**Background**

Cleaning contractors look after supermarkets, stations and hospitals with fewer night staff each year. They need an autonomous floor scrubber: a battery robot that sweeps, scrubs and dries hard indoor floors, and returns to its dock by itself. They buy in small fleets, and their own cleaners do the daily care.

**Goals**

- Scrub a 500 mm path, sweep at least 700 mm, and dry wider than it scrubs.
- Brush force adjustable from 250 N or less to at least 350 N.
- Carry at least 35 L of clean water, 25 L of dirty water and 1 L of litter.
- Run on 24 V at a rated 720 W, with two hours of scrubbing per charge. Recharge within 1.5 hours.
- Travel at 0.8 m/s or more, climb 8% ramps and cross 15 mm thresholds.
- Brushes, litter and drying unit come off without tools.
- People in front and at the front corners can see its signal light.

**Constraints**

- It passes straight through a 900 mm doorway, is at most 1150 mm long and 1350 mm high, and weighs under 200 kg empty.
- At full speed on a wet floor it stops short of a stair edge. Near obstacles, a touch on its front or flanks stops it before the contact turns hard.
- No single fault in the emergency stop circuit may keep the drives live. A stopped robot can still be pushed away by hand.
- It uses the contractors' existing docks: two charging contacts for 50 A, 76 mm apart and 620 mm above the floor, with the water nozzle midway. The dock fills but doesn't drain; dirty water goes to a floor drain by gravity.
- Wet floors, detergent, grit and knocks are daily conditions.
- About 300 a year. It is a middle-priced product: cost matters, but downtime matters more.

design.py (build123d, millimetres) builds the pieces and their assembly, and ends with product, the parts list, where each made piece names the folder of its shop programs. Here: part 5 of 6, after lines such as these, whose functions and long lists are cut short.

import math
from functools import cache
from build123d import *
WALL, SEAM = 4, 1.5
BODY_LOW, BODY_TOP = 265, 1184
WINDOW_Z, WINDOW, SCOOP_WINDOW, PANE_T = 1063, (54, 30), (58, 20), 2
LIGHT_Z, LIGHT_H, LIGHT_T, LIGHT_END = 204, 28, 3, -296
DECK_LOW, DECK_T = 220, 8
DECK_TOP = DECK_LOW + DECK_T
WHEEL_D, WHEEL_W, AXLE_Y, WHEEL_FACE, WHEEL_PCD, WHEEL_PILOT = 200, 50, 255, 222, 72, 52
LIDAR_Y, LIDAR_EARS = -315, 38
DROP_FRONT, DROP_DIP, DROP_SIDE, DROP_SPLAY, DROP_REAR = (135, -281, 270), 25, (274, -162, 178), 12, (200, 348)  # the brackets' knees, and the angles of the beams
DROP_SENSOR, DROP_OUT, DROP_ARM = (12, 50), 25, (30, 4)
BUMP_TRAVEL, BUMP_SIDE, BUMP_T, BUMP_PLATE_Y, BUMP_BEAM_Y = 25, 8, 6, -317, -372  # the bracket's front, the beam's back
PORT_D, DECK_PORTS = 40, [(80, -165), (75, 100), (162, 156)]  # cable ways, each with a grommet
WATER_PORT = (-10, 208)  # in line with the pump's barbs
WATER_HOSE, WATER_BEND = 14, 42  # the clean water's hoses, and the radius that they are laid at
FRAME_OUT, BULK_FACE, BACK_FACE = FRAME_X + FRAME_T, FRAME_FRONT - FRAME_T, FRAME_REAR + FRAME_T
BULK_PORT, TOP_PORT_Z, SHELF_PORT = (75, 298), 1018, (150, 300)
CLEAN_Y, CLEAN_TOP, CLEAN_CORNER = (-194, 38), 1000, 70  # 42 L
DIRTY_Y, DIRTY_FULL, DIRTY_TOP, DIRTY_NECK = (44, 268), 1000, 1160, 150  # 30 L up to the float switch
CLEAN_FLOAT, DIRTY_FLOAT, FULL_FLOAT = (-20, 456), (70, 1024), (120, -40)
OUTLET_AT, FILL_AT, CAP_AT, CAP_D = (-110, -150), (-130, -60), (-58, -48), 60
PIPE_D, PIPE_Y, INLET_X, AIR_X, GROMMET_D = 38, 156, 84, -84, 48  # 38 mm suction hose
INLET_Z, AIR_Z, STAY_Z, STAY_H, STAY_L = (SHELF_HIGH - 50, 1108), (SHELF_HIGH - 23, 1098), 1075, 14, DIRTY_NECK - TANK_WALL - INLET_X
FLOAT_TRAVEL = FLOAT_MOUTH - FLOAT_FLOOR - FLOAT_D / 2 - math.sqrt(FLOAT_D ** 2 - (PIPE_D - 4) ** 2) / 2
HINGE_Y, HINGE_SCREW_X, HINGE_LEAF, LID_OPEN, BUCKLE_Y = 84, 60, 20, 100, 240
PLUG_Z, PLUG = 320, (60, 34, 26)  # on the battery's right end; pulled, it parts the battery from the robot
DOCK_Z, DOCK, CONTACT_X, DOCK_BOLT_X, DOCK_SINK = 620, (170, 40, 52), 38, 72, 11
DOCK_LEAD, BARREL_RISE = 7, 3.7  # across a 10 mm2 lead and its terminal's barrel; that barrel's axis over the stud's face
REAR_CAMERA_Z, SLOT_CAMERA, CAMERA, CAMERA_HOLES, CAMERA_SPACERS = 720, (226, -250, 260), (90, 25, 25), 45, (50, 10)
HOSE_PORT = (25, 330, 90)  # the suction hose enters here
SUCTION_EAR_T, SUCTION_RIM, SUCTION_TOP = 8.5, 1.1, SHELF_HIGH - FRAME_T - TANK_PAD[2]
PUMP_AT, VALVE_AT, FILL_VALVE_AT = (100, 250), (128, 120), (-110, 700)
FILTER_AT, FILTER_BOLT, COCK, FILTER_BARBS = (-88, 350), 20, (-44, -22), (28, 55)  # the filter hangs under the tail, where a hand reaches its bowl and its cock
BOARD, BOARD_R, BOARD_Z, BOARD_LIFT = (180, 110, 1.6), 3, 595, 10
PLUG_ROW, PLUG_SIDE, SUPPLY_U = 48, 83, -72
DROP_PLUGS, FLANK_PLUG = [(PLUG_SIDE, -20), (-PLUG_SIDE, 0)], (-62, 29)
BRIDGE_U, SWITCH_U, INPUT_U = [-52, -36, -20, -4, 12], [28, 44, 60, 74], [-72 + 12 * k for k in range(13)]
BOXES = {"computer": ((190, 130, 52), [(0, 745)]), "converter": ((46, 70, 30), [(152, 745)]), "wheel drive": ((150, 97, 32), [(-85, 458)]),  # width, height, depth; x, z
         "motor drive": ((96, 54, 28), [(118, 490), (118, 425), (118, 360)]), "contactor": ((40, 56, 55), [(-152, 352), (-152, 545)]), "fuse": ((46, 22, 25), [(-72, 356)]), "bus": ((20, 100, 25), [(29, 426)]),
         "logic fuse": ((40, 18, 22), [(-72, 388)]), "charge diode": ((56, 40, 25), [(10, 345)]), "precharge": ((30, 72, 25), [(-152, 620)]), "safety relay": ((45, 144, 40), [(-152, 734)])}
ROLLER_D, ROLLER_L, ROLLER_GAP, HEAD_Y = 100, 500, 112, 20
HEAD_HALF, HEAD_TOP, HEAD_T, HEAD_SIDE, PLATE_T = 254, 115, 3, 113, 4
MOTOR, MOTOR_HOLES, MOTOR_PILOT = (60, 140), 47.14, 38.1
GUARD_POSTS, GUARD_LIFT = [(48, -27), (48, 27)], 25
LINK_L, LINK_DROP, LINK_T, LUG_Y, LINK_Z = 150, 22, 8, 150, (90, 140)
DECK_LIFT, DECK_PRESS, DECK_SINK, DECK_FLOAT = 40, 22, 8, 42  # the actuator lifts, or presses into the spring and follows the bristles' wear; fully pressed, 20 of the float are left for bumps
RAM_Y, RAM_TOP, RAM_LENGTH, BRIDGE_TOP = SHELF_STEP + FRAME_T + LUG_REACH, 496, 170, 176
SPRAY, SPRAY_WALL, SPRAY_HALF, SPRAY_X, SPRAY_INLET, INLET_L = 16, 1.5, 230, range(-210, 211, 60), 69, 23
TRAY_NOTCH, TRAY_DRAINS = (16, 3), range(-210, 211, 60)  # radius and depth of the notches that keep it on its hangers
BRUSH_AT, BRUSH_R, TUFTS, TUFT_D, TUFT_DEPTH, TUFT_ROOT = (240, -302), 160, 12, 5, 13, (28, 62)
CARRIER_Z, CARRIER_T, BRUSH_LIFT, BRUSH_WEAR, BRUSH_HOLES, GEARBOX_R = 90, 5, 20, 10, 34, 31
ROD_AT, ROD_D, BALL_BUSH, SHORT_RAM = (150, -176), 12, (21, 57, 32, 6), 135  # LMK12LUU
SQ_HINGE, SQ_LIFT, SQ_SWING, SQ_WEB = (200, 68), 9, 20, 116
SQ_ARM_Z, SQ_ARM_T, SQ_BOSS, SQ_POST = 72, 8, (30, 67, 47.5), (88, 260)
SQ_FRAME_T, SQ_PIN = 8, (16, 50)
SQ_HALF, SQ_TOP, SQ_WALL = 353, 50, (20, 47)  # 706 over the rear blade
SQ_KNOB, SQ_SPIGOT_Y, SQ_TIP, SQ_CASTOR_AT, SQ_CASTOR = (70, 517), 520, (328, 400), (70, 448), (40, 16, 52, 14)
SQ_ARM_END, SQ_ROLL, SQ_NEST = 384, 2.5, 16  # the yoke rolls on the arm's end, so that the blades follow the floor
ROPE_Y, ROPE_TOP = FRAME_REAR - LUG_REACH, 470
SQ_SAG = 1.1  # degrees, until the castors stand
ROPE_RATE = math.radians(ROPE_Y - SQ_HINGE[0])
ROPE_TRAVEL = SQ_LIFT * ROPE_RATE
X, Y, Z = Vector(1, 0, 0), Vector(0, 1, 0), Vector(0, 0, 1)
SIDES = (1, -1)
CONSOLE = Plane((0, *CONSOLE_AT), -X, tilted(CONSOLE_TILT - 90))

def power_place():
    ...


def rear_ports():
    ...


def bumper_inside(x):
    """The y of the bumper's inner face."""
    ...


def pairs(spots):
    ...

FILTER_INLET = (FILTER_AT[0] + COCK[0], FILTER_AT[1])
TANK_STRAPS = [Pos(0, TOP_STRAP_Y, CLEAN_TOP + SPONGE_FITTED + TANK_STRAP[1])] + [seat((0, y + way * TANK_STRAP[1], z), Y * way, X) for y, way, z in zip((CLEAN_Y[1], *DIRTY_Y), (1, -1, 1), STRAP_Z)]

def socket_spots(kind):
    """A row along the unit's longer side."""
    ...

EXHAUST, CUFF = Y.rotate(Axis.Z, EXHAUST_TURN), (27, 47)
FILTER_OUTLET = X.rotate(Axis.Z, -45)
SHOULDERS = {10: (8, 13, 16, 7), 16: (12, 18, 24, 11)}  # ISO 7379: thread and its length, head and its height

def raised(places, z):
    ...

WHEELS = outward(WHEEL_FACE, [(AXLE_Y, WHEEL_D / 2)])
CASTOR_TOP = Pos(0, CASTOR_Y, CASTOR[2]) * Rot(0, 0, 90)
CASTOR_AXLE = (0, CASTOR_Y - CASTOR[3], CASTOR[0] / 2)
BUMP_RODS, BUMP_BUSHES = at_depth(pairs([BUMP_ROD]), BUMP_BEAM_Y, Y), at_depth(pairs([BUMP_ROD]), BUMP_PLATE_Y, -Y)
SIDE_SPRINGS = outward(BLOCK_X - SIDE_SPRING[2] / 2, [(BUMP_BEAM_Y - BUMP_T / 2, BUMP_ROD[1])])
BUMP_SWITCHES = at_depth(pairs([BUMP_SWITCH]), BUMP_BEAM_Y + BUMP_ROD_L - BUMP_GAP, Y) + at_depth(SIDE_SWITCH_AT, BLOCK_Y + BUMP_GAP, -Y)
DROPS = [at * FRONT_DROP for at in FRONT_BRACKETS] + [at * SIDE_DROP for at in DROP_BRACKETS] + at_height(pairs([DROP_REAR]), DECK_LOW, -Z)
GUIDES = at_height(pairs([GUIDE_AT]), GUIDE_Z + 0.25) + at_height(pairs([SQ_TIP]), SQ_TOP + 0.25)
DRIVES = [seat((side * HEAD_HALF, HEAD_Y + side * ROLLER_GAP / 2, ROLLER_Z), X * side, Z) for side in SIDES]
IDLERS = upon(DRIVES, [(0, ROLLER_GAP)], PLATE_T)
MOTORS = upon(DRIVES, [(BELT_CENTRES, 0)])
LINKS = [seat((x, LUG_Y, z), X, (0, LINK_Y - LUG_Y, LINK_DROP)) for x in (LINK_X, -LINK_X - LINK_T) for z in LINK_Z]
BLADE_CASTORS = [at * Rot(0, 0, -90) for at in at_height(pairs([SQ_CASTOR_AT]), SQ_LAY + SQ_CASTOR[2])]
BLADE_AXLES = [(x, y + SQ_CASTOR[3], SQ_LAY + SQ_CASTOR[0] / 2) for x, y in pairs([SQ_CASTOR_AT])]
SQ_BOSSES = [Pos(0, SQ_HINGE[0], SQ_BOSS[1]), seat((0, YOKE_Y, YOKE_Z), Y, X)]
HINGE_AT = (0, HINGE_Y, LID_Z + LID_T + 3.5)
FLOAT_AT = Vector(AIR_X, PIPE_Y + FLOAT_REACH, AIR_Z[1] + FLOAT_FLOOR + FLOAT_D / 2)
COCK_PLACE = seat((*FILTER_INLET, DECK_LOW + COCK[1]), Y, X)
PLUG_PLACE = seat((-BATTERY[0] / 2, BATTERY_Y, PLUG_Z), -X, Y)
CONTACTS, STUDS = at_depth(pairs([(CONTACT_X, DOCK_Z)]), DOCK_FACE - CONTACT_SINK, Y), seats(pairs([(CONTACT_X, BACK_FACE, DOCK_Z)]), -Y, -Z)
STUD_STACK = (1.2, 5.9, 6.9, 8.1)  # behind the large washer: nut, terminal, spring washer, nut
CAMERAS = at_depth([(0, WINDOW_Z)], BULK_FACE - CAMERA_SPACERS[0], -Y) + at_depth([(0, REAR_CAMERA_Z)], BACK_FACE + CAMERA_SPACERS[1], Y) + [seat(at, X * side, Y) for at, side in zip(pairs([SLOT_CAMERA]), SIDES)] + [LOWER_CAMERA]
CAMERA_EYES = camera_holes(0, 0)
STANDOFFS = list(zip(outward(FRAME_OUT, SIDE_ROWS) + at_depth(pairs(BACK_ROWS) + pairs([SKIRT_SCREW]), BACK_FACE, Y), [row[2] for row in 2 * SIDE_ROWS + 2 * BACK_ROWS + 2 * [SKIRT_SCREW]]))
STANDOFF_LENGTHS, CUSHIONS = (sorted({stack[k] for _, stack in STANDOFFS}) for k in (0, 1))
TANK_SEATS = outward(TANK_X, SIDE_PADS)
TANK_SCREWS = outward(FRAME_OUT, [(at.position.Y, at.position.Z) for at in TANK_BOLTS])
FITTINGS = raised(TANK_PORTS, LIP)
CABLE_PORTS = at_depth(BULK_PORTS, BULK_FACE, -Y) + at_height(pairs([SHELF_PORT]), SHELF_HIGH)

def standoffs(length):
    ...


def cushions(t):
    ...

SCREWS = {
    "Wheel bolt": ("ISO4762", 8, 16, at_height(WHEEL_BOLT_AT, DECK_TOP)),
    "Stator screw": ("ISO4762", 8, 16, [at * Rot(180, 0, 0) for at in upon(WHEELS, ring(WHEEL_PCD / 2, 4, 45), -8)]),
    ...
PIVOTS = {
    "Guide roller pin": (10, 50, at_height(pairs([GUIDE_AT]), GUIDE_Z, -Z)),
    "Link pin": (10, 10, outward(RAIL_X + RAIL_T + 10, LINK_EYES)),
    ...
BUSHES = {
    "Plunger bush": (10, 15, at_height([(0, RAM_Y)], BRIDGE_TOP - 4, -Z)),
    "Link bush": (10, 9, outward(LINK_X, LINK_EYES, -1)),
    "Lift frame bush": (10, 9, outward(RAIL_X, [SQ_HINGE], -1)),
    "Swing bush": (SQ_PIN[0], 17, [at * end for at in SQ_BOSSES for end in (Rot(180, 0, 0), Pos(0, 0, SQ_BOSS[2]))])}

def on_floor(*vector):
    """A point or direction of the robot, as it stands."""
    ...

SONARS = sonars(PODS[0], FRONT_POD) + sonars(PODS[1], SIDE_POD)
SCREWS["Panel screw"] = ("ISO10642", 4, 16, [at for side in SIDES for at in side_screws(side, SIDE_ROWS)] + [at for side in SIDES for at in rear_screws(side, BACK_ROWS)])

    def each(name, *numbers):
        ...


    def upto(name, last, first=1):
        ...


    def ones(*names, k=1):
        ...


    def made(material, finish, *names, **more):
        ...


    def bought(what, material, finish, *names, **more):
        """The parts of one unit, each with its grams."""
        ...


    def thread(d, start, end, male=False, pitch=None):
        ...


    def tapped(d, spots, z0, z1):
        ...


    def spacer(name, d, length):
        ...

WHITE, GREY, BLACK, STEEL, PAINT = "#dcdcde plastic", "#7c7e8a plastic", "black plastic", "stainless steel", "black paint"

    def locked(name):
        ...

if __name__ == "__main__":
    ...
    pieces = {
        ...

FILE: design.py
        **bought("clevis pin 6 x 35.5, grooved", "stainless steel 303", STEEL, "Clevis pin", 9),
        **bought("2D laser scanner 24 V 3 W, 270 degrees, Ethernet", "PC", BLACK, "Lidar", 200),
        **bought("stereo depth camera 5 V 2 W, USB 3", "aluminium 6061-T6", BLACK, "Depth camera", 72, threads=tapped(3, CAMERA_EYES, 0, 8)),
        **bought("ultrasonic range sensor 10 to 30 V, 16 mm, sealed", "PBT-GF30", WHITE, "Ultrasonic sensor", 12),
        **bought("inductive proximity switch M8 x 1, 10 to 30 V, NPN, 3 mm on all metals", "stainless steel 303", STEEL, "Bumper switch", 16, threads=[thread(8, (0, 0, 0), (0, 0, -50), True, 1)]),
        **bought("time-of-flight drop sensor M12 x 1, 24 V, NPN, range 1200", "brass C360", "nickel", "Drop sensor", 26, threads=[thread(12, (0, 0, 0), (0, 0, -50), True, 1)]),
        **bought("emergency stop head 22 mm, mushroom 38, twist release", "PA6", "#d01018 plastic", "Stop button", 25, threads=[thread(22, (0, 0, -1), (0, 0, -18), True, 1.5)]),
        **bought("ring nut M22 with two opening contacts, 24 V 6 A", "PA6", BLACK, "Stop contacts", 45, threads=[thread(22, (0, 0, -WALL), (0, 0, -19), pitch=1.5)]),
        **bought("latching push button 22 mm, 24 V 10 A", "stainless steel 303", STEEL, "Power button", 35, threads=[thread(22, (0, 0, -WALL - 1), (0, 0, -20), True, 1)]),
        **bought("momentary push button 22 mm, 24 V 10 A", "stainless steel 303", STEEL, "Release button", 35, threads=[thread(22, (0, 0, -WALL - 1), (0, 0, -20), True, 1)]),
        **bought("two-pole charging socket 22 mm, 30 V 30 A, with cap", "PA6-GF30", BLACK, "Charger socket", 30, threads=[thread(22, (0, 0, -WALL - 1), (0, 0, -20), True, 1)]),
        **bought("ring nut M22 x 1", "brass C360", "nickel", "Button nut", 4, threads=[thread(22, (0, 0, 0), (0, 0, 4), pitch=1)]),
        **bought("touch screen 10.1 inch, 12 V 6 W, HDMI and USB", "PC", BLACK, "Touch screen", 520),
        **bought("LED strip 24 V 6 W, sealed, self-adhesive", "silicone", "white plastic", "LED strip", 28),
        **bought("fanless navigation computer 12 V 45 W", "aluminium 6061-T6", "aluminium", "Computer", 1700),
        **bought("DC converter 24 V to 12 V, 100 W", "aluminium 6061-T6", "aluminium", "Converter", 190),
        **bought("two-axis servo drive 24 V, 15 A rated, 30 A peak, CAN, with brake release input", "aluminium 6061-T6", PAINT, "Wheel drive", 480),
        **bought("brushless motor drive 24 V, 20 A rated, 40 A peak, CAN", "aluminium 6061-T6", PAINT, "Motor drive", 210),
        **bought("DC contactor 100 A, coil 24 V 4 W, with mirror contact", "PA6-GF30", BLACK, "Contactor", 320),
        **bought("precharge module 24 V, 10 ohm, fused leads, with relay and coil output", "PA6-GF30", BLACK, "Precharge unit", 110),
        **bought("two-channel safety relay 24 V 2 W, cross-fault detection, feedback loop, contacts 6 A", "PA6", "yellow plastic", "Safety relay", 220),
        **bought("fuse holder with 100 A strip fuse", "PA6-GF30", BLACK, "Main fuse", 55),
        **bought("fuse holder with 7.5 A blade fuse", "PA6-GF30", BLACK, "Logic fuse", 25),
        **bought("twin ideal diode module 30 V 60 A", "aluminium 6061-T6", "aluminium", "Charge diode", 110),
        **bought("two-pole distribution block 100 A, with branch fuses", "PA6-GF30", BLACK, "Distribution block", 150),
        **made("FR4", "green", "Controller board"),
        **{name: spec for length in STANDOFF_LENGTHS for name, spec in spacer(f"Standoff {length}", 4, length).items()},
        **spacer("Guard standoff", 4, GUARD_LIFT), **spacer("Board standoff", 3, BOARD_LIFT),
        **bought("spacer sleeve 3.2 x 8 x 50", "aluminium 6061-T6", "aluminium", "Upper camera spacer", 6),
        **bought("spacer sleeve 3.2 x 8 x 10", "aluminium 6061-T6", "aluminium", "Rear camera spacer", 1.1),
        **bought("spacer sleeve 5.3 x 10 x 50", "brass C360", "brass", "Contact sleeve", 24),
        **bought("large washer 5.3 x 15 x 1.2, ISO 7093", "brass C260", "nickel", "Contact washer", 1.6),
        **bought("spring washer M5, DIN 127", "stainless steel 304", STEEL, "Spring washer", 0.4),
        **bought("ring terminal M5, 10 mm2", "copper", "nickel", "Ring terminal", 2),
        **bought("spacer sleeve 12.2 x 25 x 30", "stainless steel 304", STEEL, "Plunger sleeve", 88),
        **bought("spacer sleeve 10.2 x 15 x 30", "PA6", BLACK, "Guide sleeve", 3.2),
        **{name: spec for t in CUSHIONS for name, spec in bought(f"rubber washer 4.2 x 10 x {t}, self-adhesive", "rubber EPDM", "black rubber", f"Rubber washer {t}", round(0.08 * t, 1)).items()},
        **bought("large washer 6.4 x 18 x 1.6, ISO 7093", "stainless steel 304", STEEL, "Rod stop washer", 2.8, "Slide washer", 2.8),
        **bought("spacer sleeve 6.2 x 10 x 12.5", "brass C360", "brass", "Slide sleeve", 5),
        **bought("shaft circlip DIN 471 12 x 1, groove 11.5 x 1.1", "spring steel", "blackened steel", "Circlip", 0.6, flexible=True),
        **{name: {"bought": f"{standard} M{d}x{length} A2{locked(name)}", "finish": "blackened steel" if name in ("Panel screw", "Hood screw") else STEEL} for name, (standard, d, length, _) in SCREWS.items()},
        "Contact screw": {"bought": "ISO10642 M5x70 brass", "material": "brass C360", "finish": "nickel"}, "Contact nut": {"bought": "ISO4032 M5", "material": "brass C360", "finish": "nickel"},
        **{name: {"bought": f"shoulder screw {d} x {length}, M{SHOULDERS[d][0]}, ISO 7379{locked(name)}", "material": "stainless steel 304", "finish": STEEL, "grams": round(0.0062 * d * d * (length + 2.4 * d)),
                  "threads": [thread(SHOULDERS[d][0], (0, 0, -length), (0, 0, -length - SHOULDERS[d][1]), True)]} for name, (d, length, _) in PIVOTS.items()},
        **{name: {"bought": f"flanged plain bush {d} x {d + 2} x {length}, flange {d + 8}, plastic", "material": "acetal (POM)", "finish": "grey plastic", "grams": round(0.006 * d * length, 1)} for name, (d, length, _) in BUSHES.items()},
        **{name: {"bought": what, "material": "stainless steel 304", "finish": STEEL} for name, what in {
            "Handle nut": "ISO7040 M8", "Plunger nut": "ISO7040 M8", "Tip roller nut": "ISO7040 M8", "Actuator nut": "ISO7040 M6", "Suction motor nut": "ISO7040 M5", "Castor nut": "ISO4032 M8",
            "Post nut": "ISO4035 M12", "Switch nut": "ISO4035 M8x1", "Drop sensor nut": "ISO4035 M12x1", "Coupling nut": "ISO4035 M16x1.5", "Plunger washer": "ISO7089 M8", "Tank washer": "ISO7089 M5",
            "E-clip": "DIN6799 5", "Clip screw": "TAPPING 3.9x9.5", "Cover dowel": "ISO2338 5x10"}.items()},
        **{name: {"bought": what} for name, what in {
            "Suction motor stud": "STUD M5x25", "Hinge insert": "INSERT M4x5", "Skirt magnet": "MAGNET 15x5",
            "Skirt pad": "FOOT 16x6", "Outer ring": "BEARING 6001", "Inner ring": "BEARING 6001"}.items()}}  # the bearings are sealed on both sides

    # Copies 1 are the left ones. Roller 1 is the rear one; its idler, on the right, is idler 2.
    BOTH, LEFT_RIGHT, ROLLERS = (1, 2), ((1, "left"), (2, "right")), ((1, "rear"), (2, "front"))
    bodies = {
        "chassis": ["Deck plate-1"],
        **{f"{side} wheel": ones("Hub motor rotor", "Tyre", k=k) for k, side in LEFT_RIGHT},
        "castor fork": ["Castor fork-1"], "castor wheel": ["Castor wheel-1"],
        **{f"guide roller {k}": each("Guide roller", k) for k in range(1, 5)},
        "bumper beam": ["Bumper beam-1"] + [copy for k in BOTH for copy in ones("Bumper rod", "Stop disc", k=k) + ones("Rod screw", "Rod stop screw", "Bumper switch", "Switch nut", k=k + 2)],
        "bumper": ones("Bumper", "Light strip", "LED strip") + each("Bumper block", 1, 2) + [copy for k in range(1, 5) for copy in ones("Slide plate", "Slide sleeve", "Slide washer", "Block screw", k=k)],
        "brush carrier": ones("Brush carrier", "Short actuator rod") + each("Actuator lug", 7, 8) + ones("Actuator bolt", "Actuator nut", k=3) + upto("Brush motor screw", 8)
        + [copy for k in BOTH for copy in ones("Guide rod", "Rod screw", "Rod stop washer", "Rod stop screw", "Brush motor case", k=k)],
        **{f"{side} brush": ones("Brush motor shaft", "Brush hub", "Hub washer", "Hub screw", k=k) + upto("Bristle tuft", k * TUFTS, (k - 1) * TUFTS + 1) for k, side in LEFT_RIGHT},
        **{f"link {k}": each("Deck link", k) + each("Link bush", 2 * k - 1, 2 * k) for k in range(1, 5)},
        "deck": ones("Roller housing", "Housing tube", "Lift bridge", "Spray bar", "Spray inlet", "Litter deflector", "Litter tray", "Plunger bush", "Plunger sleeve") + each("Link pin", 1, 3, 5, 7)
        + [copy for name, count in (("End plate", 2), ("Spray cap", 2), ("Deck lug", 2), ("Tray hanger", 2), ("End cover", 2), ("Cover dowel", 4), ("Thumb screw", 4), ("Splash skirt", 2), ("Splash screw", 4), ("Bearing housing", 4),
                                    ("Housing screw", 16), ("Outer ring", 8), ("Roller motor case", 2), ("Roller motor screw", 8), ("Timing belt", 2), ("Guard standoff", 4), ("Belt guard", 2), ("Guard screw", 4)) for copy in upto(name, count)],
        **{f"{end} roller": ones("Roller brush", "Drive spindle", "Roller pulley", k=k) + each("Idler spindle", 3 - k) + each("Inner ring", k, k + 4, 5 - k, 9 - k) + each("Circlip", k, 5 - k) + each("Pulley set screw", 2 * k - 1) for k, end in ROLLERS},
        **{f"{end} roller motor": ones("Roller motor rotor", "Motor pulley", k=k) + each("Pulley set screw", 2 * k) for k, end in ROLLERS},
        "plunger": ones("Deck plunger", "Plunger washer", "Plunger nut") + ones("Clevis pin", "E-clip", k=2),
        "deck actuator": ["Deck actuator case-1"], "deck ram": ["Deck actuator rod-1"], "squeegee ram": ["Short actuator rod-2"],  # the short actuators hang on pins, but hardly swing
        "lift frame": ones("Lift frame", "Eye bolt", "Swing pin") + each("Lift frame pin", 1, 2) + each("Stop post", 1, 2) + upto("Post nut", 3),
        "swing arm": ones("Swing arm", "Swing boss", "Spring post", "Arm head", "Yoke pin") + each("Swing bush", 1, 2) + ["Post nut-4"],
        "squeegee": ["Swing boss-2", "Swing bush-3", "Swing bush-4"] + ones("Squeegee yoke", "Squeegee top", "Front wall", "Rear wall", "Squeegee spigot", "Front blade", "Rear blade", "Front band", "Rear band") + upto("Castor nut", 4)
        + upto("Front band screw", 7) + upto("Rear band screw", 7) + [copy for k in BOTH for copy in ones("Blade castor stem", "Squeegee post", "Star knob", "Tip roller pin", "Tip roller nut", k=k)],
        **{f"{side} blade castor {part}": each(f"Blade castor {part}", k) for k, side in LEFT_RIGHT for part in ("fork", "wheel")},
        "cover": ones("Tank cover", "Cover seal", "Moving hinge leaf") + each("Cover screw", 1, 2), "buckle": ["Cover buckle-1"], "float": ["Float ball-1"], "cock": ["Cock handle-1"]}

    def joined(how, base, *others):
        return [[copy, base, how] for group in others for copy in ([group] if isinstance(group, str) else group)]

    HOOD_WASHERS = upto("Rubber washer 2", len(cushions(2)) + 2, len(cushions(2)) + 1)
    joins = [
        *joined("weld", "Deck plate-1", each("Rail", 1, 2), ones("Castor bracket", "Bumper bracket"), each("Drop bracket", 1, 2)),
        *[join for side in ("Left frame-1", "Right frame-1") for join in joined("weld", side, ones("Bulkhead", "Back plate", "Shelf"))], *joined("weld", "Back plate-1", "Shelf-1"),
        *joined("weld", "Bulkhead-1", each("Front drop bracket", 1, 2)),
        *[join for k, base in enumerate(ones("Shelf", "Bulkhead", "Back plate", "Brush carrier")) for join in joined("weld", base, each("Actuator lug", 2 * k + 1, 2 * k + 2))],
        *joined("weld", "Roller housing-1", each("End plate", 1, 2), each("Deck lug", 1, 2), each("Tray hanger", 1, 2), ones("Lift bridge", "Spray bar")), *joined("weld", "Spray bar-1", "Spray inlet-1", each("Spray cap", 1, 2)),
        *joined("weld", "Litter deflector-1", each("End plate", 1, 2)), *joined("weld", "Housing tube-1", "Roller housing-1", each("End plate", 1, 2), each("Tray hanger", 1, 2)),
        *joined("weld", "Squeegee top-1", ones("Front wall", "Rear wall", "Squeegee spigot"), each("Squeegee post", 1, 2)), *joined("weld", "Swing arm-1", ones("Swing boss", "Arm head")), *joined("weld", "Squeegee yoke-1", "Swing boss-2"),
        *joined("glue", "Front shell-1", upto("Seam tab", 10), each("Front pod", 1, 2), each("Side pod", 1, 2)),
        *joined("glue", "Hood-1", each("Seam tab", 11, 12), ones("Camera window", "Scoop window")),
        *joined("glue", "Left upper panel-1", "Side pod-3"), *joined("glue", "Right upper panel-1", "Side pod-4"), *joined("glue", "Rear panel-1", "Camera window-2", "Touch screen-1"),
        *[[f"Ultrasonic sensor-{k}", pod, "glue"] for k, pod in enumerate(upto("Front pod", 2) + upto("Side pod", 4), 1)],
        *joined("glue", "Bumper-1", ones("Light strip", "LED strip"), each("Bumper block", 1, 2)),
        *[join for k, side in enumerate(("Left", "Right")) for join in joined("glue", f"{side} skirt-1", upto("Skirt magnet", 3 * k + 3, 3 * k + 1), each("Skirt pad", 2 * k + 1, 2 * k + 2))
          + joined("magnet", f"{side} frame-1", upto("Skirt magnet", 3 * k + 3, 3 * k + 1))],
        *joined("press", "Battery-1", "Battery plug-1"), *joined("press", "Handle bar-1", each("Handle cap", 1, 2)), *joined("press", "Drain hose-1", ones("Drain fitting", "Drain plug")), *joined("clamp", "Drain hose-1", ones("Hose clip", "Hose clamp")),
        *joined("press", "Clean tank-1", each("Tank grommet", 1, 2, 3, 4, 6), "Filler grommet-1"), *joined("press", "Tank grommet-6", "Overflow pipe-1"),
        *joined("press", "Filler neck-1", ones("Filler grommet", "Hood grommet", "Vent cap")), *joined("press", "Hood-1", "Hood grommet-1"),
        *joined("press", "Recovery tank-1", each("Hinge insert", 1, 2), each("Pipe grommet", 1, 2), ones("Buckle insert", "Drain grommet", "Neck collar"), "Tank grommet-5"),  # the inserts are melted in
        *joined("glue", "Tank strap-1", each("Tank pad", 1, 2)), *joined("glue", "Bulkhead-1", "Tank pad-3"), *joined("glue", "Tank strap-4", "Strap cushion-1"),
        *joined("clamp", "Inlet pipe-1", "Pipe stay-1"), *joined("clamp", "Air pipe-1", "Pipe stay-2"), *joined("glue", "Hood arch-1", HOOD_WASHERS),
        *[[copy, f"Tank grommet-{k}", "press"] for k, copy in enumerate(ones("Strainer", "Fill fitting") + upto("Float switch", 3), 1)], *joined("press", "Drain grommet-1", "Drain fitting-1"),
        *joined("glue", "Left frame-1", upto("Rubber mount", 4)), *joined("glue", "Right frame-1", upto("Rubber mount", 8, 5)), *joined("glue", "Suction motor-1", upto("Rubber mount", 11, 9), "Suction gasket-1"),
        *joined("press", "Inlet pipe-1", "Pipe grommet-1"), *joined("glue", "Inlet pipe-1", "Inlet elbow-1"), *joined("press", "Air pipe-1", "Pipe grommet-2"), *joined("glue", "Air pipe-1", "Float cage-1"),
        *joined("rests", "Recovery tank-1", "Debris basket-1"), *joined("glue", "Tank cover-1", "Cover seal-1"), *joined("press", "Suction motor-1", "Silencer-1"),
        *joined("press", "Shelf-1", upto("Suction motor stud", 3), each("Frame grommet", 4, 5)), *joined("press", "Bulkhead-1", upto("Frame grommet", 3)), *joined("press", "Deck plate-1", upto("Deck grommet", 7)),  # the studs clinch, the grommets snap in
        *[[f"Rubber washer {t}-{k}", f"Standoff {length}-{standoffs(length).index(at) + 1}", "glue"] for t in CUSHIONS for k, (at, (length, _)) in enumerate([row for row in STANDOFFS if row[1][1] == t], 1)],
        *[[f"Battery pad-{k}", f"Battery strap-{k}", "glue"] for k in BOTH], *[["Litter tray-1", hanger, "rests"] for hanger in each("Tray hanger", 1, 2)],
        *[[f"Link bush-{k}", f"Deck link-{(k + 1) // 2}", "press"] for k in range(1, 9)],
        *joined("press", "Lift bridge-1", "Plunger bush-1"), *[[f"Lift frame bush-{k}", f"Rail-{k}", "press"] for k in BOTH], *[[f"Swing bush-{k}", f"Swing boss-{(k + 1) // 2}", "press"] for k in range(1, 5)],
        *[[f"Cover dowel-{k}", f"End plate-{(k + 1) // 2}", "press"] for k in range(1, 5)], *[[f"Outer ring-{k}", f"Bearing housing-{k}", "press"] for k in range(1, 5)],
        *[[f"Inner ring-{k + step}", spindle, "press"] for k, spindle in enumerate(each("Drive spindle", 1, 2) + each("Idler spindle", 1, 2), 1) for step in (0, 4)],
        *[join for k in BOTH for join in joined("press", f"Roller brush-{k}", f"Drive spindle-{k}", f"Idler spindle-{3 - k}")],  # a hand's push; the hexagon carries the torque
        *[[f"Bristle tuft-{k + 1}", f"Brush hub-{k // TUFTS + 1}", "glue"] for k in range(2 * TUFTS)]]

    def joint(name, kind, on, at, axis, moves=None, **more):
        return {"name": name, "type": kind, "on": on, "moves": moves or name, "at": on_floor(at), "axis": on_floor(axis), **more}

    joints = [
        *[joint(f"{side} wheel", "hinge", "chassis", WHEELS[k - 1].position, X) for k, side in LEFT_RIGHT],
        joint("castor swivel", "hinge", "chassis", CASTOR_TOP.position, Z, "castor fork"), joint("castor wheel", "hinge", "castor fork", CASTOR_AXLE, X),
        *[joint(f"guide roller {k}", "hinge", on, at.position, Z) for k, (at, on) in enumerate(zip(GUIDES, ("chassis", "chassis", "squeegee", "squeegee")), 1)],
        joint("bumper", "slide", "chassis", BUMP_BUSHES[0].position, Y, "bumper beam", range=[0, BUMP_TRAVEL]),
        joint("bumper side", "slide", "bumper beam", SIDE_SPRINGS[0].position, X, "bumper", range=[-BUMP_SIDE, BUMP_SIDE]),
        joint("brush lift", "slide", "chassis", (*ROD_AT, DECK_TOP), Z, "brush carrier", range=[-BRUSH_WEAR, BRUSH_LIFT]),
        *[joint(f"{side} brush", "hinge", "brush carrier", (x, y, CARRIER_Z), Z) for (x, y), (_, side) in zip(pairs([BRUSH_AT]), LEFT_RIGHT)],
        *[joint(f"link {k}", "hinge", "chassis", (at * Pos(LINK_L, 0, LINK_T / 2)).position, X) for k, at in enumerate(LINKS, 1)],
        joint("deck pivot", "hinge", "link 1", (LINKS[0] * Pos(0, 0, LINK_T / 2)).position, X, "deck"),
        joint("deck float", "slide", "deck", (0, RAM_Y, BRIDGE_TOP), -Z, "plunger", range=[0, DECK_FLOAT]),
        joint("actuator pivot", "hinge", "chassis", (0, RAM_Y, RAM_TOP), X, "deck actuator"),
        joint("deck lift", "slide", "deck actuator", (0, RAM_Y, RAM_TOP - RAM_LENGTH + 20), Z, "deck ram", range=[-DECK_PRESS - DECK_SINK, DECK_LIFT], after={"deck float": 0}),
        *[joint(f"{end} roller{motor}", "hinge", "deck", places[k - 1].position, X) for k, end in ROLLERS for motor, places in (("", DRIVES), (" motor", MOTORS))],
        joint("squeegee ram", "slide", "chassis", (0, ROPE_Y, ROPE_TOP - SHORT_RAM + 20), Z, range=[-SQ_SAG * ROPE_RATE, ROPE_TRAVEL]),  # further out the rope hangs slack, and the blades float
        joint("squeegee lift", "hinge", "chassis", (0, *SQ_HINGE), X, "lift frame", range=[-SQ_SAG, SQ_LIFT]),
        joint("squeegee swing", "hinge", "lift frame", (0, SQ_HINGE[0], SQ_ARM_Z), Z, "swing arm", range=[-SQ_SWING, SQ_SWING]),
        joint("squeegee roll", "hinge", "swing arm", SQ_BOSSES[1].position, Y, "squeegee", range=[-SQ_ROLL, SQ_ROLL], after={"squeegee ram": ROPE_TRAVEL}),
        *[joint(f"{side} blade castor fork", "hinge", "squeegee", BLADE_CASTORS[k - 1].position, Z) for k, side in LEFT_RIGHT],
        *[joint(f"{side} blade castor wheel", "hinge", f"{side} blade castor fork", BLADE_AXLES[k - 1], X) for k, side in LEFT_RIGHT],
        joint("float", "slide", "chassis", FLOAT_AT, Z, range=[0, FLOAT_TRAVEL], holds_by="load"), joint("cock", "hinge", "chassis", COCK_PLACE.position, Y),
        joint("buckle", "hinge", "chassis", (0, BUCKLE_Y, DIRTY_TOP + 10), Z, holds_by=["Wave washer-1", "Cover buckle-1"]),
        joint("cover", "hinge", "chassis", HINGE_AT, X, range=[0, LID_OPEN], after={"buckle": 180}, holds_by="hand")]

    def drive(name, fixed, moving, rated, peak, speed, brake=False):
        return {"joint": name, "by": [fixed, moving], "rated": rated, "peak": peak, "speed": speed, "brake": brake}

    drives = [
        *[drive(f"{side} wheel", *ones("Hub motor stator", "Hub motor rotor", k=k), 18, 45, 573, True) for k, side in LEFT_RIGHT],
        *[drive(f"{end} roller motor", *ones("Roller motor case", "Roller motor rotor", k=k), 1.05, 2.1, 18000) for k, end in ROLLERS],
        *[drive(f"{side} brush", *ones("Brush motor case", "Brush motor shaft", k=k), 4, 8, 480) for k, side in LEFT_RIGHT],
        drive("deck lift", *ones("Deck actuator case", "Deck actuator rod"), 750, 900, 10),  # the actuators need no brakes: their screws lock themselves
        *[drive(name, *ones("Short actuator case", "Short actuator rod", k=k), 750, 900, 10) for k, name in ((1, "brush lift"), (2, "squeegee ram"))]]

    # ============================================================ Cables and hoses
    def cable(d, finish, *way, bend=0):
        """Straight runs with round corners, of the radius bend if one is given; a body's name holds for the points after it."""
        body_name, stops, through = "chassis", [], []
        for item in way:
            if isinstance(item, str):
                body_name = item
            elif not stops or (Vector(item) - stops[-1][1]).length > 1:
                stops.append((body_name, Vector(item)))
        legs = [b - a for (_, a), (_, b) in zip(stops, stops[1:])]
        room = [leg.length * (0.95 if k in (0, len(legs) - 1) else 0.48) for k, leg in enumerate(legs)]
        for k, (on, p) in enumerate(stops):
            near = [(legs[i].normalized(), sign) for i, sign in ((k - 1, -1), (k, 1)) if 0 <= i < len(legs)]
            cut = min(4 * d + 4, room[k - 1], room[k]) if len(near) > 1 else 0
            if cut and bend:
                cut = bend * math.tan(math.radians(legs[k - 1].get_angle(legs[k])) / 2)
            through += [[on, on_floor(p + along * (sign * cut)), on_floor(along)] for along, sign in near]
        return {"d": d, "finish": finish, "through": through}

    def hose(*way):
        return cable(WATER_HOSE, HOSE, *way, bend=WATER_BEND)

    def socket(kind, k, unit=0):
        (u, v), (x, z) = socket_spots(kind)[k], BOXES[kind][1][unit]
        return Vector(x + u, BULK_FACE - BOXES[kind][0][2] - 4, z + v)

    def terminal(u, v):
        """A plug on the controller board."""
        return Vector(u, BULK_FACE - BOARD_LIFT - BOARD[2] - 10, BOARD_Z + v)

    def lead(plug, y, x, z):
        """Out of a plug to the depth y of the front bay, and across to x, z."""
        return [plug, (plug.X, y, plug.Z), (x, y, z)]

    def patch(d, finish, a, b, y):
        return cable(d, finish, *lead(a, y, b.X, b.Z), b)

    def aft(d, plug, y, x, z, *rest, finish="black rubber"):
        """Round the bulkhead's edge, and back between frame and side panel."""
        return cable(d, finish, *lead(plug, y, x, z), *rest)

    def ported(d, finish, plug, y, side, du, dv, *rest):
        """Through one of the bulkhead's ports."""
        x, z = side * (BULK_PORT[0] + du), BULK_PORT[1] + dv
        return cable(d, finish, *lead(plug, y, x, z), (x, DECK_PORTS[0][1] + dv, z), *rest)

    def under(d, plug, y, side, du, dv, z, *rest):
        """Through a bulkhead port, and down through the deck plate."""
        return ported(d, RUBBER, plug, y, side, du, dv, (side * (BULK_PORT[0] + du), DECK_PORTS[0][1] + dv, z), *rest)

    RUBBER, RED, HOSE = "black rubber", "red plastic", "#9fb4c0 plastic"
    POLES = [(PLUG_PLACE * Pos(-PLUG[0] / 2, v, w)).position for v, w in ((-9, 18), (9, 18), (0, 9))]  # plus, minus, CAN
    SWITCH_TAILS = [at.position for at in raised(BUMP_SWITCHES, -50)]
    DROP_TAILS = [[(at * Pos(0, 0, DROP_OUT - DROP_SENSOR[1] - z)).position for z in (12, 0)] for at in DROPS]
    MOTOR_TAILS = [[(at * Pos(0, 0, -MOTOR[1] - z)).position for z in (30, 0)] for at in MOTORS]
    SPRAY_FEED = Vector(SPRAY_INLET, HEAD_Y + SPRAY / 2 + INLET_L, HEAD_TOP + SPRAY / 2)
    RELEASE_TAIL, CHARGER_TAIL = (at.position for at in raised(rear_ports(), -30))
    BRIDGES = [terminal(u, -PLUG_ROW) for u in BRIDGE_U]
    SWITCHED = [terminal(u, -PLUG_ROW) for u in SWITCH_U]
    INPUTS = [terminal(u, PLUG_ROW) for u in INPUT_U]
    FLOAT_TAILS = [at.position for at in raised(FITTINGS[2:], 14)]
    SONAR_TAILS = [[(at * Pos(0, 0, -z)).position for z in (52, 34)] for at in SONARS]
    # Rails: battery 25.6 V, 60 Ah, through its plug and a 100 A main fuse. The dock's contacts and the hand charger's socket each feed that fuse through an ideal diode, so their bare metal is dead.
    # The dock charges with 50 A, through leads of 10 mm2; the hand charger with 30 A, through 6 mm2.
    # Logic rail, 24 V, through a 7.5 A fuse and the power button to the converter's input, and on from there to the controller board (2 A fuse; 5 V, 3.3 V), the safety relay's contacts and the lidar. The converter's 12 V, 8 A feed computer and screen.
    # Two contactors in series feed the distribution block (24 V, 100 A), the rail of all drives. A safety relay feeds their coils from the logic rail, by one contact each: either button stops every motor and lets the wheel brakes close.
    # Each contact of the stop button has its own cable and input at that relay, which finds a short between them; it closes again only if both contactors' mirror contacts say that they have opened.
    # The second coil is fed through the precharge unit, which first fills the drives' capacitors through 10 ohm (2.9 A at most) across that contactor. Without the relay's contact that path is open too.
    # While it is held, the release button feeds the brakes' coils from the logic fuse's output, ahead of the power button, so that the stopped robot can be pushed.
    # Wheel motors, their encoders and brakes: wheel drive, 2 x 15 A rated, 30 A peak, one 10 mm cable each. Rollers (16 A, 32 A peak) and suction (18 A): a 20 A motor drive each, with Hall leads.
    # Side brushes (2 A) and the three actuators (1 A, with potentiometers): the board's five 3.6 A bridges, behind its 10 A fuse. Pump (3 A fuse), valves (1 A fuse), light strip and the safety relay's supply: its MOSFETs.
    # Bumper, drop, level and ultrasonic sensors: the board's inputs, with fused 24 V. Cameras: USB, lidar: Ethernet, both at the computer. CAN joins board, drives and battery. No fan.
    # Ties hold the looms on the frame, and clips the hoses on their barbs; neither is drawn
    cables = [
        aft(8, socket("fuse", 1), -275, POLES[0].X, POLES[0].Z, POLES[0], finish=RED),
        cable(8, RUBBER, *lead(socket("bus", 0), -290, -60, POLES[1].Z), (POLES[1].X, -290, POLES[1].Z), POLES[1]),
        patch(8, RED, socket("fuse", 0), socket("contactor", 0), -300), patch(8, RED, socket("contactor", 2), socket("contactor", 0, 1), -302), patch(8, RED, socket("contactor", 2, 1), socket("bus", 1), -315),
        *[patch(4, RED, socket("precharge", k), socket("contactor", pole, 1), -280 - 6 * k) for k, pole in enumerate((2, 0))], patch(4, RUBBER, socket("precharge", 2), socket("contactor", 1, 1), -292),
        *[patch(4, RUBBER, socket("safety relay", k), end, y) for k, end, y in ((0, socket("precharge", 3), -266), (1, socket("contactor", 1, 1), -298), (2, socket("contactor", 1), -310),
                                                                              (3, terminal(-PLUG_SIDE, 20), -272), (4, SWITCHED[3], -284), (5, socket("converter", 2), -278))],
        patch(8, RUBBER, socket("bus", 3), socket("wheel drive", 7), -285),
        *[patch(6, RUBBER, socket("bus", 4 - k), socket("motor drive", 0, k), -268 - 8 * k) for k in range(3)],
        patch(5, RUBBER, socket("bus", 4), terminal(SUPPLY_U, -PLUG_ROW), -295),
        patch(5, RUBBER, socket("converter", 0), socket("computer", 9), -285), patch(4, RUBBER, socket("converter", 1), terminal(PLUG_SIDE, 20), -270),
        patch(4, "grey plastic", socket("computer", 8), terminal(PLUG_SIDE, 0), -278), patch(4, "grey plastic", terminal(-PLUG_SIDE, -20), socket("wheel drive", 0), -262),
        patch(4, "grey plastic", socket("wheel drive", 6), socket("motor drive", 1), -305), *[patch(4, "grey plastic", socket("motor drive", 2, k), socket("motor drive", 1, k + 1), -255) for k in range(2)],
        aft(4, socket("motor drive", 2, 2), -305, POLES[2].X - 8, POLES[2].Z, (POLES[2].X - 8, -140, POLES[2].Z), POLES[2], finish="grey plastic"),
        patch(5, RED, socket("fuse", 0), socket("logic fuse", 0), -250), patch(DOCK_LEAD, RED, socket("fuse", 0), socket("charge diode", 0), -312),
        cable(5, RUBBER, *lead(socket("bus", 2), -322, 105, 660), (socket("converter", 2).X, -290, socket("converter", 2).Z), socket("converter", 2)),
        cable(3, RUBBER, *lead(socket("converter", 2), -280, 100, 650), (40, -335, 420), (26, -250, 300), (26, -250, 238), (22, LIDAR_Y + 30, 238)),
        cable(5, RED, *lead(socket("logic fuse", 1), -290, -110, 700), (-110, -290, 870), (-70, -232, 930), (-70, -232, 1090), (0, -228, 1100), (power_place() * Pos(0, 0, -30)).position),
        cable(5, RED, *lead(socket("converter", 2), -262, 130, 830), (70, -232, 930), (70, -232, 1090), (0, -228, 1100), (power_place() * Pos(0, 0, -30)).position),
        *[cable(4, RUBBER, *lead(socket("safety relay", k), -270, -120, 850), (-55, y, 940), (-55, y, z), (-8, y, z), (-8, end, z), (-8, end, BODY_TOP - WALL - 44))
          for k, y, z, end in ((6, -226, TOP_PORT_Z - 3, 10), (7, -232, TOP_PORT_Z + 3, -10))],
        cable(7, RUBBER, *lead(socket("computer", 7), -290, 54, 880), (55, -238, 945), (55, -238, TOP_PORT_Z), (6, -238, TOP_PORT_Z), (6, -130, TOP_PORT_Z), (168, 10, 1056), (168, 280, 1056), (60, 280, 1062), CONSOLE.from_local_coords((-60, 0, -16))),
        cable(4, RUBBER, *lead(socket("computer", 6), -298, 90, 880), (90, -250, 960), (80, -262, WINDOW_Z), (CAMERAS[0] * Pos(45, 0, 9)).position),
        cable(4, RUBBER, *lead(socket("computer", 3), -298, -90, 880), (-95, -255, 960), (CAMERAS[4] * Pos(-85, 0, 8)).position, (CAMERAS[4] * Pos(-45, 0, 8)).position),
        aft(4, socket("computer", 2), -272, -208, 680, (-208, 358, 680), (-100, 358, REAR_CAMERA_Z), (-45, 358, REAR_CAMERA_Z)),
        *[cable(4, RUBBER, *lead(socket("computer", k), -330 + 5 * k, side * 50, 520), (side * 50, -330 + 5 * k, 330), (side * 180, -300, 312), *[(at * Pos(-38, 0, z)).position for z in (-46, 0)])
          for k, side, at in zip((5, 1), SIDES, CAMERAS[2:])],
        cable(5, "blue plastic", *lead(socket("computer", 4), -330, 18, 420), (18, -250, 300), (18, -250, 238), (18, LIDAR_Y + 30, 238)),
        *[aft(10, socket("wheel drive", k), y, side * 222, z, (side * 222, 156, z), (side * 162, 156, 310), (side * 162, 156, 130), (side * 150, 195, 75), (side * 150, AXLE_Y, WHEEL_D / 2), (side * (WHEEL_FACE - 37), AXLE_Y, WHEEL_D / 2))
          for k, y, z, side in ((4, -335, 310, 1), (2, -290, 428, -1))],  # on the right, all runs above the battery's door
        aft(8, socket("motor drive", 4, 1), -270, 208, 335, (208, 128, 335), (82, 108, 335), "deck", (82, 108, 165), MOTOR_TAILS[0][0] + X * 12, MOTOR_TAILS[0][1]),
        aft(8, socket("motor drive", 4, 2), -330, -208, 424, (-208, 128, 424), (-208, 128, 315), (-75, 100, 315), (-75, 100, 190), "deck", (-75, 30, 152), *MOTOR_TAILS[1]),
        aft(8, socket("motor drive", 4), -310, -222, 442, (-232, 190, 442), (-180, 176, SUCTION_TOP - 135), (AIR_X - 45, PIPE_Y, SUCTION_TOP - 135)),
        *[under(5, BRIDGES[k], -250 - 6 * k, side, 8, -6, 170, "brush carrier", (side * 130, -225, 135), (side * 180, -225, 121), (side * (BRUSH_AT[0] - 24), -225, 121)) for k, side in enumerate(SIDES)],
        ported(5, RUBBER, BRIDGES[2], -262, 1, -10, -4, (65, -150, 240), (22, -150, 240)),
        aft(5, BRIDGES[3], -268, 205, 440, (205, 132, 440), (150, 118, 430), "deck actuator", (60, RAM_Y + 38, RAM_TOP - 72), (17, RAM_Y + 38, RAM_TOP - 72)),
        aft(5, BRIDGES[4], -274, 213, 440, (213, ROPE_Y - 38, 440), (17, ROPE_Y - 38, 410)),
        aft(5, SWITCHED[0], -280, 221, 430, (221, 270, 430), (100, 285, 340), (100, 285, DECK_TOP + 60)),
        aft(4, SWITCHED[1], -286, 229, 420, (229, 130, 420), (VALVE_AT[0], VALVE_AT[1] + 6, 380), (VALVE_AT[0], VALVE_AT[1] + 6, DECK_TOP + 58)),
        aft(4, SWITCHED[1], -292, 237, 450, (237, 250, 450), (158, 292, 450), (158, 292, 700), (FILL_VALVE_AT[0] + 14, 288, FILL_VALVE_AT[1])),
        under(3, SWITCHED[2], -298, 1, 0, -13, 204, (196, -250, 204), "bumper", (196, -345, LIGHT_Z), (196, bumper_inside(196) + 3, LIGHT_Z)),
        *[under(3, INPUTS[k], -310, side, 13, 2, 198, (side * 190, -260, 198), (side * 190, tail.Y - 14, tail.Z), tail - Y * 14, tail) for k, side, tail in zip((8, 4), SIDES, SWITCH_TAILS)],
        *[under(3, terminal(*FLANK_PLUG), -314, side, 1, -3, 186, (side * 150, -235, 186), "bumper beam", tail + Y * 45, tail) for side, tail in zip(SIDES, SWITCH_TAILS[2:])],
        *[cable(3, RUBBER, *lead(INPUTS[k], -318, side * 108, 330), (side * 108, tail[0].Y, tail[0].Z), *tail) for k, side, tail in zip((7, 5), SIDES, DROP_TAILS)],
        *[under(3, terminal(*plug), -324, side, 8, 9, 208, (side * 110, -125, 208), (side * 215, -125, 208), *tail) for plug, side, tail in zip(DROP_PLUGS, SIDES, DROP_TAILS[2:])],
        *[aft(3, terminal(*plug), -266, side * 245, 460, (side * 245, 200, 440), (side * 240, 344, 440), (side * 200, DROP_REAR[1], 380), *tail) for plug, side, tail in zip(DROP_PLUGS, SIDES, DROP_TAILS[4:])],
        aft(3, INPUTS[3], -274, -228, 470, (-228, *CLEAN_FLOAT), FLOAT_TAILS[0]),
        cable(3, RUBBER, *lead(INPUTS[9], -300, 110, 680), (110, -285, 860), (45, -222, 945), (45, -222, TOP_PORT_Z + 9), (0, -222, TOP_PORT_Z + 9), (0, -150, TOP_PORT_Z + 9), (*FULL_FLOAT, CLEAN_TOP + 70), FLOAT_TAILS[1]),
        cable(3, RUBBER, *lead(INPUTS[6], -304, 104, 680), (104, -285, 860), (40, -216, 945), (40, -216, TOP_PORT_Z - 9), (0, -216, TOP_PORT_Z - 9), (0, -170, TOP_PORT_Z - 9), FLOAT_TAILS[2] - Y * 60, FLOAT_TAILS[2]),
        *[cable(3, RUBBER, *lead(INPUTS[k], -258, INPUTS[k].X * 1.5, 600), *SONAR_TAILS[n]) for n, k in enumerate((10, 2, 11, 1))],
        *[aft(3, INPUTS[k], -240, side * 212, 625, (side * 212, -30, 600), *SONAR_TAILS[n]) for n, k, side in ((4, 12, 1), (5, 0, -1))],
        *[aft(DOCK_LEAD, plug, depth, x + 60, z, (x + 60, 250, z), (x + 15, 250, z), (x, y + 10, z), (x, y + 10, end.Z - 25), end - Z * 25, end)
          for at, plug, depth, x, y, z in zip(STUDS, (socket("bus", 0), socket("charge diode", 1)), (-290, -300), (152, 144), (297, 286), (370, 382)) for end in [(at * Pos(20, 0, STUD_STACK[1] + BARREL_RISE)).position]],
        *[aft(d, plug, depth, -216, z, (-216, 250, z), (x - 25, 250, z), (x, y, z), (x, y, tail.Z - 40), (tail.X, y, tail.Z), tail)
          for d, plug, depth, x, y, z, tail in ((6, socket("charge diode", 2), -318, -146, 292, 436, CHARGER_TAIL), (6, socket("bus", 2), -326, -156, 294, 444, CHARGER_TAIL),
                                                (4, socket("logic fuse", 1), -282, -148, 306, 452, RELEASE_TAIL), (4, socket("wheel drive", 1), -276, -156, 306, 458, RELEASE_TAIL))],
        # Clean water: strainer, stop cock and filter, pump, valve, spray bar. From the dock: coupling, valve, tank. Hoses 10 x 14.
        hose((FITTINGS[0] * Pos(-36, 0, 40)).position, (-240, OUTLET_AT[1], 377), (-242, OUTLET_AT[1] + 44, 426), (-242, 150, 426), (-250, 364, 345), (*FILTER_INLET, 345), (*FILTER_INLET, DECK_LOW + FILTER_BARBS[0])),
        hose(*[Vector(*FILTER_AT, DECK_LOW + COCK[1]) + FILTER_OUTLET * (FILTER_BARBS[1] + s) for s in (0, 30)], (WATER_PORT[0], WATER_PORT[1] + 12, 176), (*WATER_PORT, 268), (PUMP_AT[0] - 44, WATER_PORT[1], 268)),
        hose((PUMP_AT[0] + 44, WATER_PORT[1], 268), (187, WATER_PORT[1], 268), (187, 290, 300), (100, 225, 430), (150, 193, 300), (VALVE_AT[0], 193, 243), (VALVE_AT[0], VALVE_AT[1] + 30, 243)),
        hose((VALVE_AT[0], VALVE_AT[1] - 30, 243), (VALVE_AT[0], 47.5, 243), (142, 48, 340), (SPRAY_INLET, 104, 340), "deck", (SPRAY_INLET, 104, SPRAY_FEED.Z), SPRAY_FEED),
        hose((0, BACK_FACE - 26, DOCK_Z), (0, 265, DOCK_Z), (-60, 265, DOCK_Z - 10), (FILL_VALVE_AT[0], 315, DOCK_Z - 10), (FILL_VALVE_AT[0], 315, FILL_VALVE_AT[1] - 30)),
        cable(WATER_HOSE, HOSE, (FILL_VALVE_AT[0], 315, FILL_VALVE_AT[1] + 30), (FILL_VALVE_AT[0], 315, 780), (-166, 290, 1058), (-166, 60, 1062), (*FILL_AT, 1085), (FITTINGS[1] * Pos(0, 0, 25)).position),
        # Dirty water: from the squeegee's spigot to the inlet pipe. Then the squeegee's lifting rope.
        cable(44, BLACK, (INLET_X, PIPE_Y, INLET_Z[0]), (INLET_X, PIPE_Y, 345), (44, 320, HOSE_PORT[1]), (40, SQ_SPIGOT_Y - 10, HOSE_PORT[1] - 10), "squeegee", (0, SQ_SPIGOT_Y, 160), (0, SQ_SPIGOT_Y, SQ_TOP + 50)),
        cable(3, STEEL, "squeegee ram", (0, ROPE_Y, ROPE_TOP - SHORT_RAM - ROPE_TRAVEL - 10), "lift frame", (0, ROPE_Y, SQ_WEB + SQ_FRAME_T + 22))]

    # ============================================================ Order of assembly
    def put(way, travel, *steps):
        """One step for each copy, or list of copies."""
        return [{"put": [step] if isinstance(step, str) else step, "from": on_floor(way), "travel": travel} for step in steps]

    def thread_in(copy, *moves):
        return [{"put": [copy] if isinstance(copy, str) else copy, "path": [on_floor(move) for move in moves]}]

    def axis_of(place):
        return Plane(place).z_dir

    def fit(name, places, travel, *only):
        """Each copy comes along its place's z; those that come the same way go in together."""
        ways = {}
        for k, at in enumerate(places, 1):
            if k in only or not only:
                ways.setdefault(tuple(round(v * math.copysign(1, travel), 4) + 0 for v in axis_of(at)), []).append(f"{name}-{k}")
        return [step for way, names in ways.items() for step in put(way, abs(travel), names)]

    def fix(name, *only):
        *_, length, places = SCREWS.get(name) or PIVOTS.get(name) or BUSHES[name]
        return fit(name, places, length + (22 if name in PIVOTS else 5), *only)

    def flat(*steps):
        return [step for part in steps for step in part]

    def group(name, first, *steps):
        return [{"group": name, "steps": [{"put": [first] if isinstance(first, str) else first}, *flat(*steps)]}]

    def span(k, count):
        return range((k - 1) * count + 1, k * count + 1)

    def bearing_unit(k, spindle):
        """One bearing is pressed onto the spindle and one into the housing; the spindle is then pressed home against a sleeve under the second one's inner ring. No press loads the balls."""
        out = axis_of((DRIVES + IDLERS)[k - 1])
        return group(f"bearing unit {k}", f"Bearing housing-{k}", put(out, 20, ones("Outer ring", "Inner ring", k=k)),
                     group(f"spindle {k}", spindle, put(out, 70, ones("Outer ring", "Inner ring", k=k + 4))), put(-out, 70, f"@spindle {k}"), put(out, 30, f"Circlip-{k}"))

    def roller_drive(k, out):
        return flat(bearing_unit(k, f"Drive spindle-{k}"), put(out, 70, f"@bearing unit {k}"), fix("Housing screw", *span(k, 4)),
                    thread_in(ones("Roller motor case", "Roller motor rotor", k=k), -out * 32, Z * 80), fix("Roller motor screw", *span(k, 4)),
                    put(out, 30, ones("Roller pulley", "Motor pulley", k=k)), fix("Pulley set screw", *span(k, 2)), [{"put": [f"Timing belt-{k}"], "in_place": "wound"}],  # it is laid on with the motor slid toward the roller
                    put(out, 30, each("Guard standoff", *span(k, 2)), f"Belt guard-{k}", each("Cover dowel", *span(k, 2))), fix("Guard screw", *span(k, 2)))

    def roller_end(k, out):
        return flat(put(out, 520, f"Roller brush-{3 - k}"),
                    group(f"end cover {k}", f"End cover-{k}", bearing_unit(k + 2, f"Idler spindle-{k}"), put(out, 70, f"@bearing unit {k + 2}"), fix("Housing screw", *span(k + 2, 4)), put(out, 20, f"Splash skirt-{k}"), fix("Splash screw", *span(k, 2))),
                    put(out, 80, f"@end cover {k}"), put(out, 20, each("Thumb screw", *span(k, 2))))

    def pod_steps(k):
        name = f"Front pod-{k}" if k < 3 else f"Side pod-{k - 2}"
        return put(axis_of(SONARS[k - 1]), 40, name, f"Ultrasonic sensor-{k}")

    def strap_screws(*straps):
        ends = [k + step for k in straps for step in (0, len(TANK_STRAPS))]
        return flat(fit("Tank washer", TANK_SCREWS, 10, *ends), fix("Tank screw", *ends))

    OUT = ((1, X), (2, -X))
    roller_deck = group(
        "roller deck", "Roller housing-1", put(Z, 30, "Housing tube-1"), fit("End plate", DRIVES, 20), put(Y + Z, 80, each("Deck lug", 1, 2)), put(-Z, 110, "Litter deflector-1"), put(-Y, 80, each("Tray hanger", 1, 2)),
        group("spray bar", "Spray bar-1", *[put(out, 10, f"Spray cap-{k}") for k, out in OUT], put(Y, 30, "Spray inlet-1")), put(Z, 80, "@spray bar", "Lift bridge-1"),
        thread_in("Plunger bush-1", -Z * 16, Y * 100), put(Z, 120, "Plunger sleeve-1", "Deck spring-1", "Deck plunger-1"), thread_in("Plunger washer-1", -Z * 18, Y * 100), thread_in("Plunger nut-1", -Z * 16, Y * 100),
        *[roller_drive(k, out) for k, out in OUT], *[roller_end(k, out) for k, out in OUT], thread_in("Litter tray-1", Z * (TRAY_NOTCH[1] + 0.2), -X * 520))
    squeegee = group(
        "squeegee", "Lift frame-1", put(Z, 20, "Eye bolt-1"), fix("Stop post"),
        group("yoke", "Squeegee yoke-1", put(-Z, 30, "Swing boss-2"), fix("Swing bush", 3, 4), put(-Z, 40, each("Castor nut", 1, 2)),
              *[put(-Z, 50, ones("Blade castor stem", "Blade castor fork", "Blade castor wheel", k=k)) for k in BOTH], put(Z, 30, each("Castor nut", 3, 4))),
        group("swing arm", "Swing arm-1", put(Z, 30, "Swing boss-1"), put(Y, 20, "Arm head-1"), fix("Swing bush", 1, 2), fix("Spring post"), put(Y, 40, "@yoke"), fix("Yoke pin"), put(-Y, 20, "Post nut-4")),
        put(-Z, 70, "@swing arm"), fix("Swing pin"), put(Z, 20, upto("Post nut", 3)), put(Y, 100, each("Centring spring", 1, 2)))
    beam = group(
        "beam", "Squeegee top-1", put(-Z, 40, ones("Front wall", "Rear wall")), put(Z, 30, ["Squeegee spigot-1", *each("Squeegee post", 1, 2), *each("Guide roller", 3, 4)]), fix("Tip roller pin"), put(-Z, 50, each("Tip roller nut", 1, 2)),
        put(-Z, 60, ones("Front blade", "Rear blade"), ones("Front band", "Rear band")), fix("Front band screw"), fix("Rear band screw"))
    carrier = group(
        "carrier", "Brush carrier-1", put(Z, 30, each("Actuator lug", 7, 8) + each("Guide rod", 1, 2)), fix("Rod screw", 1, 2), *[put(Z, 50, ones("Brush motor case", "Brush motor shaft", k=k)) for k in BOTH], fix("Brush motor screw"))
    frame = group(
        "frame", "Shelf-1", put(X, 80, "Left frame-1"), put(-X, 80, "Right frame-1"), put(-Y, 40, "Bulkhead-1"), put(Y, 40, "Back plate-1"), put(-Z, 260, upto("Actuator lug", 6)),
        put(-Y, 30, each("Front drop bracket", 1, 2)), fit("Drop sensor", DROPS, 55, 1, 2), fit("Drop sensor nut", DROPS, 35, 1, 2),
        put(Z, 30, upto("Suction motor stud", 3)), fit("Frame grommet", CABLE_PORTS, 15), put(Z, 400, "Tank strap-3", "Tank strap-2"), strap_screws(2, 3), fit("Rubber mount", TANK_SEATS, -10), put(Y, 10, "Tank pad-3"),
        put(-Z, 260, ones("Deck actuator case", "Deck actuator rod"), *[ones("Short actuator case", "Short actuator rod", k=k) for k in BOTH]), thread_in("Clevis pin-1", X * 45, -Z * 260), put(Z, 12, "E-clip-1"),
        thread_in(each("Actuator bolt", 1, 2), X * 52, -Z * 260), put(-X, 20, each("Actuator nut", 1, 2)),
        group("suction motor", "Suction motor-1", put(EXHAUST, 30, "Silencer-1"), put(Z, 10, ["Suction gasket-1", *upto("Rubber mount", 11, 9)])), put(-Z, 300, "@suction motor"), put(-Z, 12, upto("Suction motor nut", 3)),
        put(Z, 320, "Solenoid valve-2"), fix("Valve screw"),
        group("dock", "Dock block-1", put(Y, 60, each("Contact sleeve", 1, 2), each("Charging contact", 1, 2)), fix("Contact screw"),
              put(-Y, 20, *[each(name, 1, 2) for name in ("Contact washer", "Contact nut")]), put(Y, 90, "Water coupling-1"), put(-Y, 35, "Coupling nut-1")), put(Y, 40, "@dock"), fix("Dock screw"),
        put(-Y, 20, each("Ring terminal", 1, 2), each("Spring washer", 1, 2), each("Contact nut", 3, 4)),
        *[group(f"slot camera {k}", f"Slot bracket-{k}", put(out, 20, f"Depth camera-{k + 2}"), fix("Slot camera screw", *span(k, 2))) + put(-Y, 60, f"@slot camera {k}") for k, out in OUT],
        put(-Y, 60, ones("Computer", "Converter", "Wheel drive", "Safety relay", "Precharge unit", "Main fuse", "Logic fuse", "Charge diode", "Distribution block", "Camera bracket")
            + upto("Contactor", 2) + upto("Motor drive", 3) + upto("Board standoff", 6)), fix("Unit screw"),
        put(-Y, 60, ["Controller board-1", *each("Upper camera spacer", 1, 2)], "Depth camera-1"), fit("Depth camera", CAMERAS, 40, 5), fix("Board screw"), put(Y, 40, each("Rear camera spacer", 1, 2), "Depth camera-2"),
        fix("Upper camera screw"), fix("Rear camera screw"))
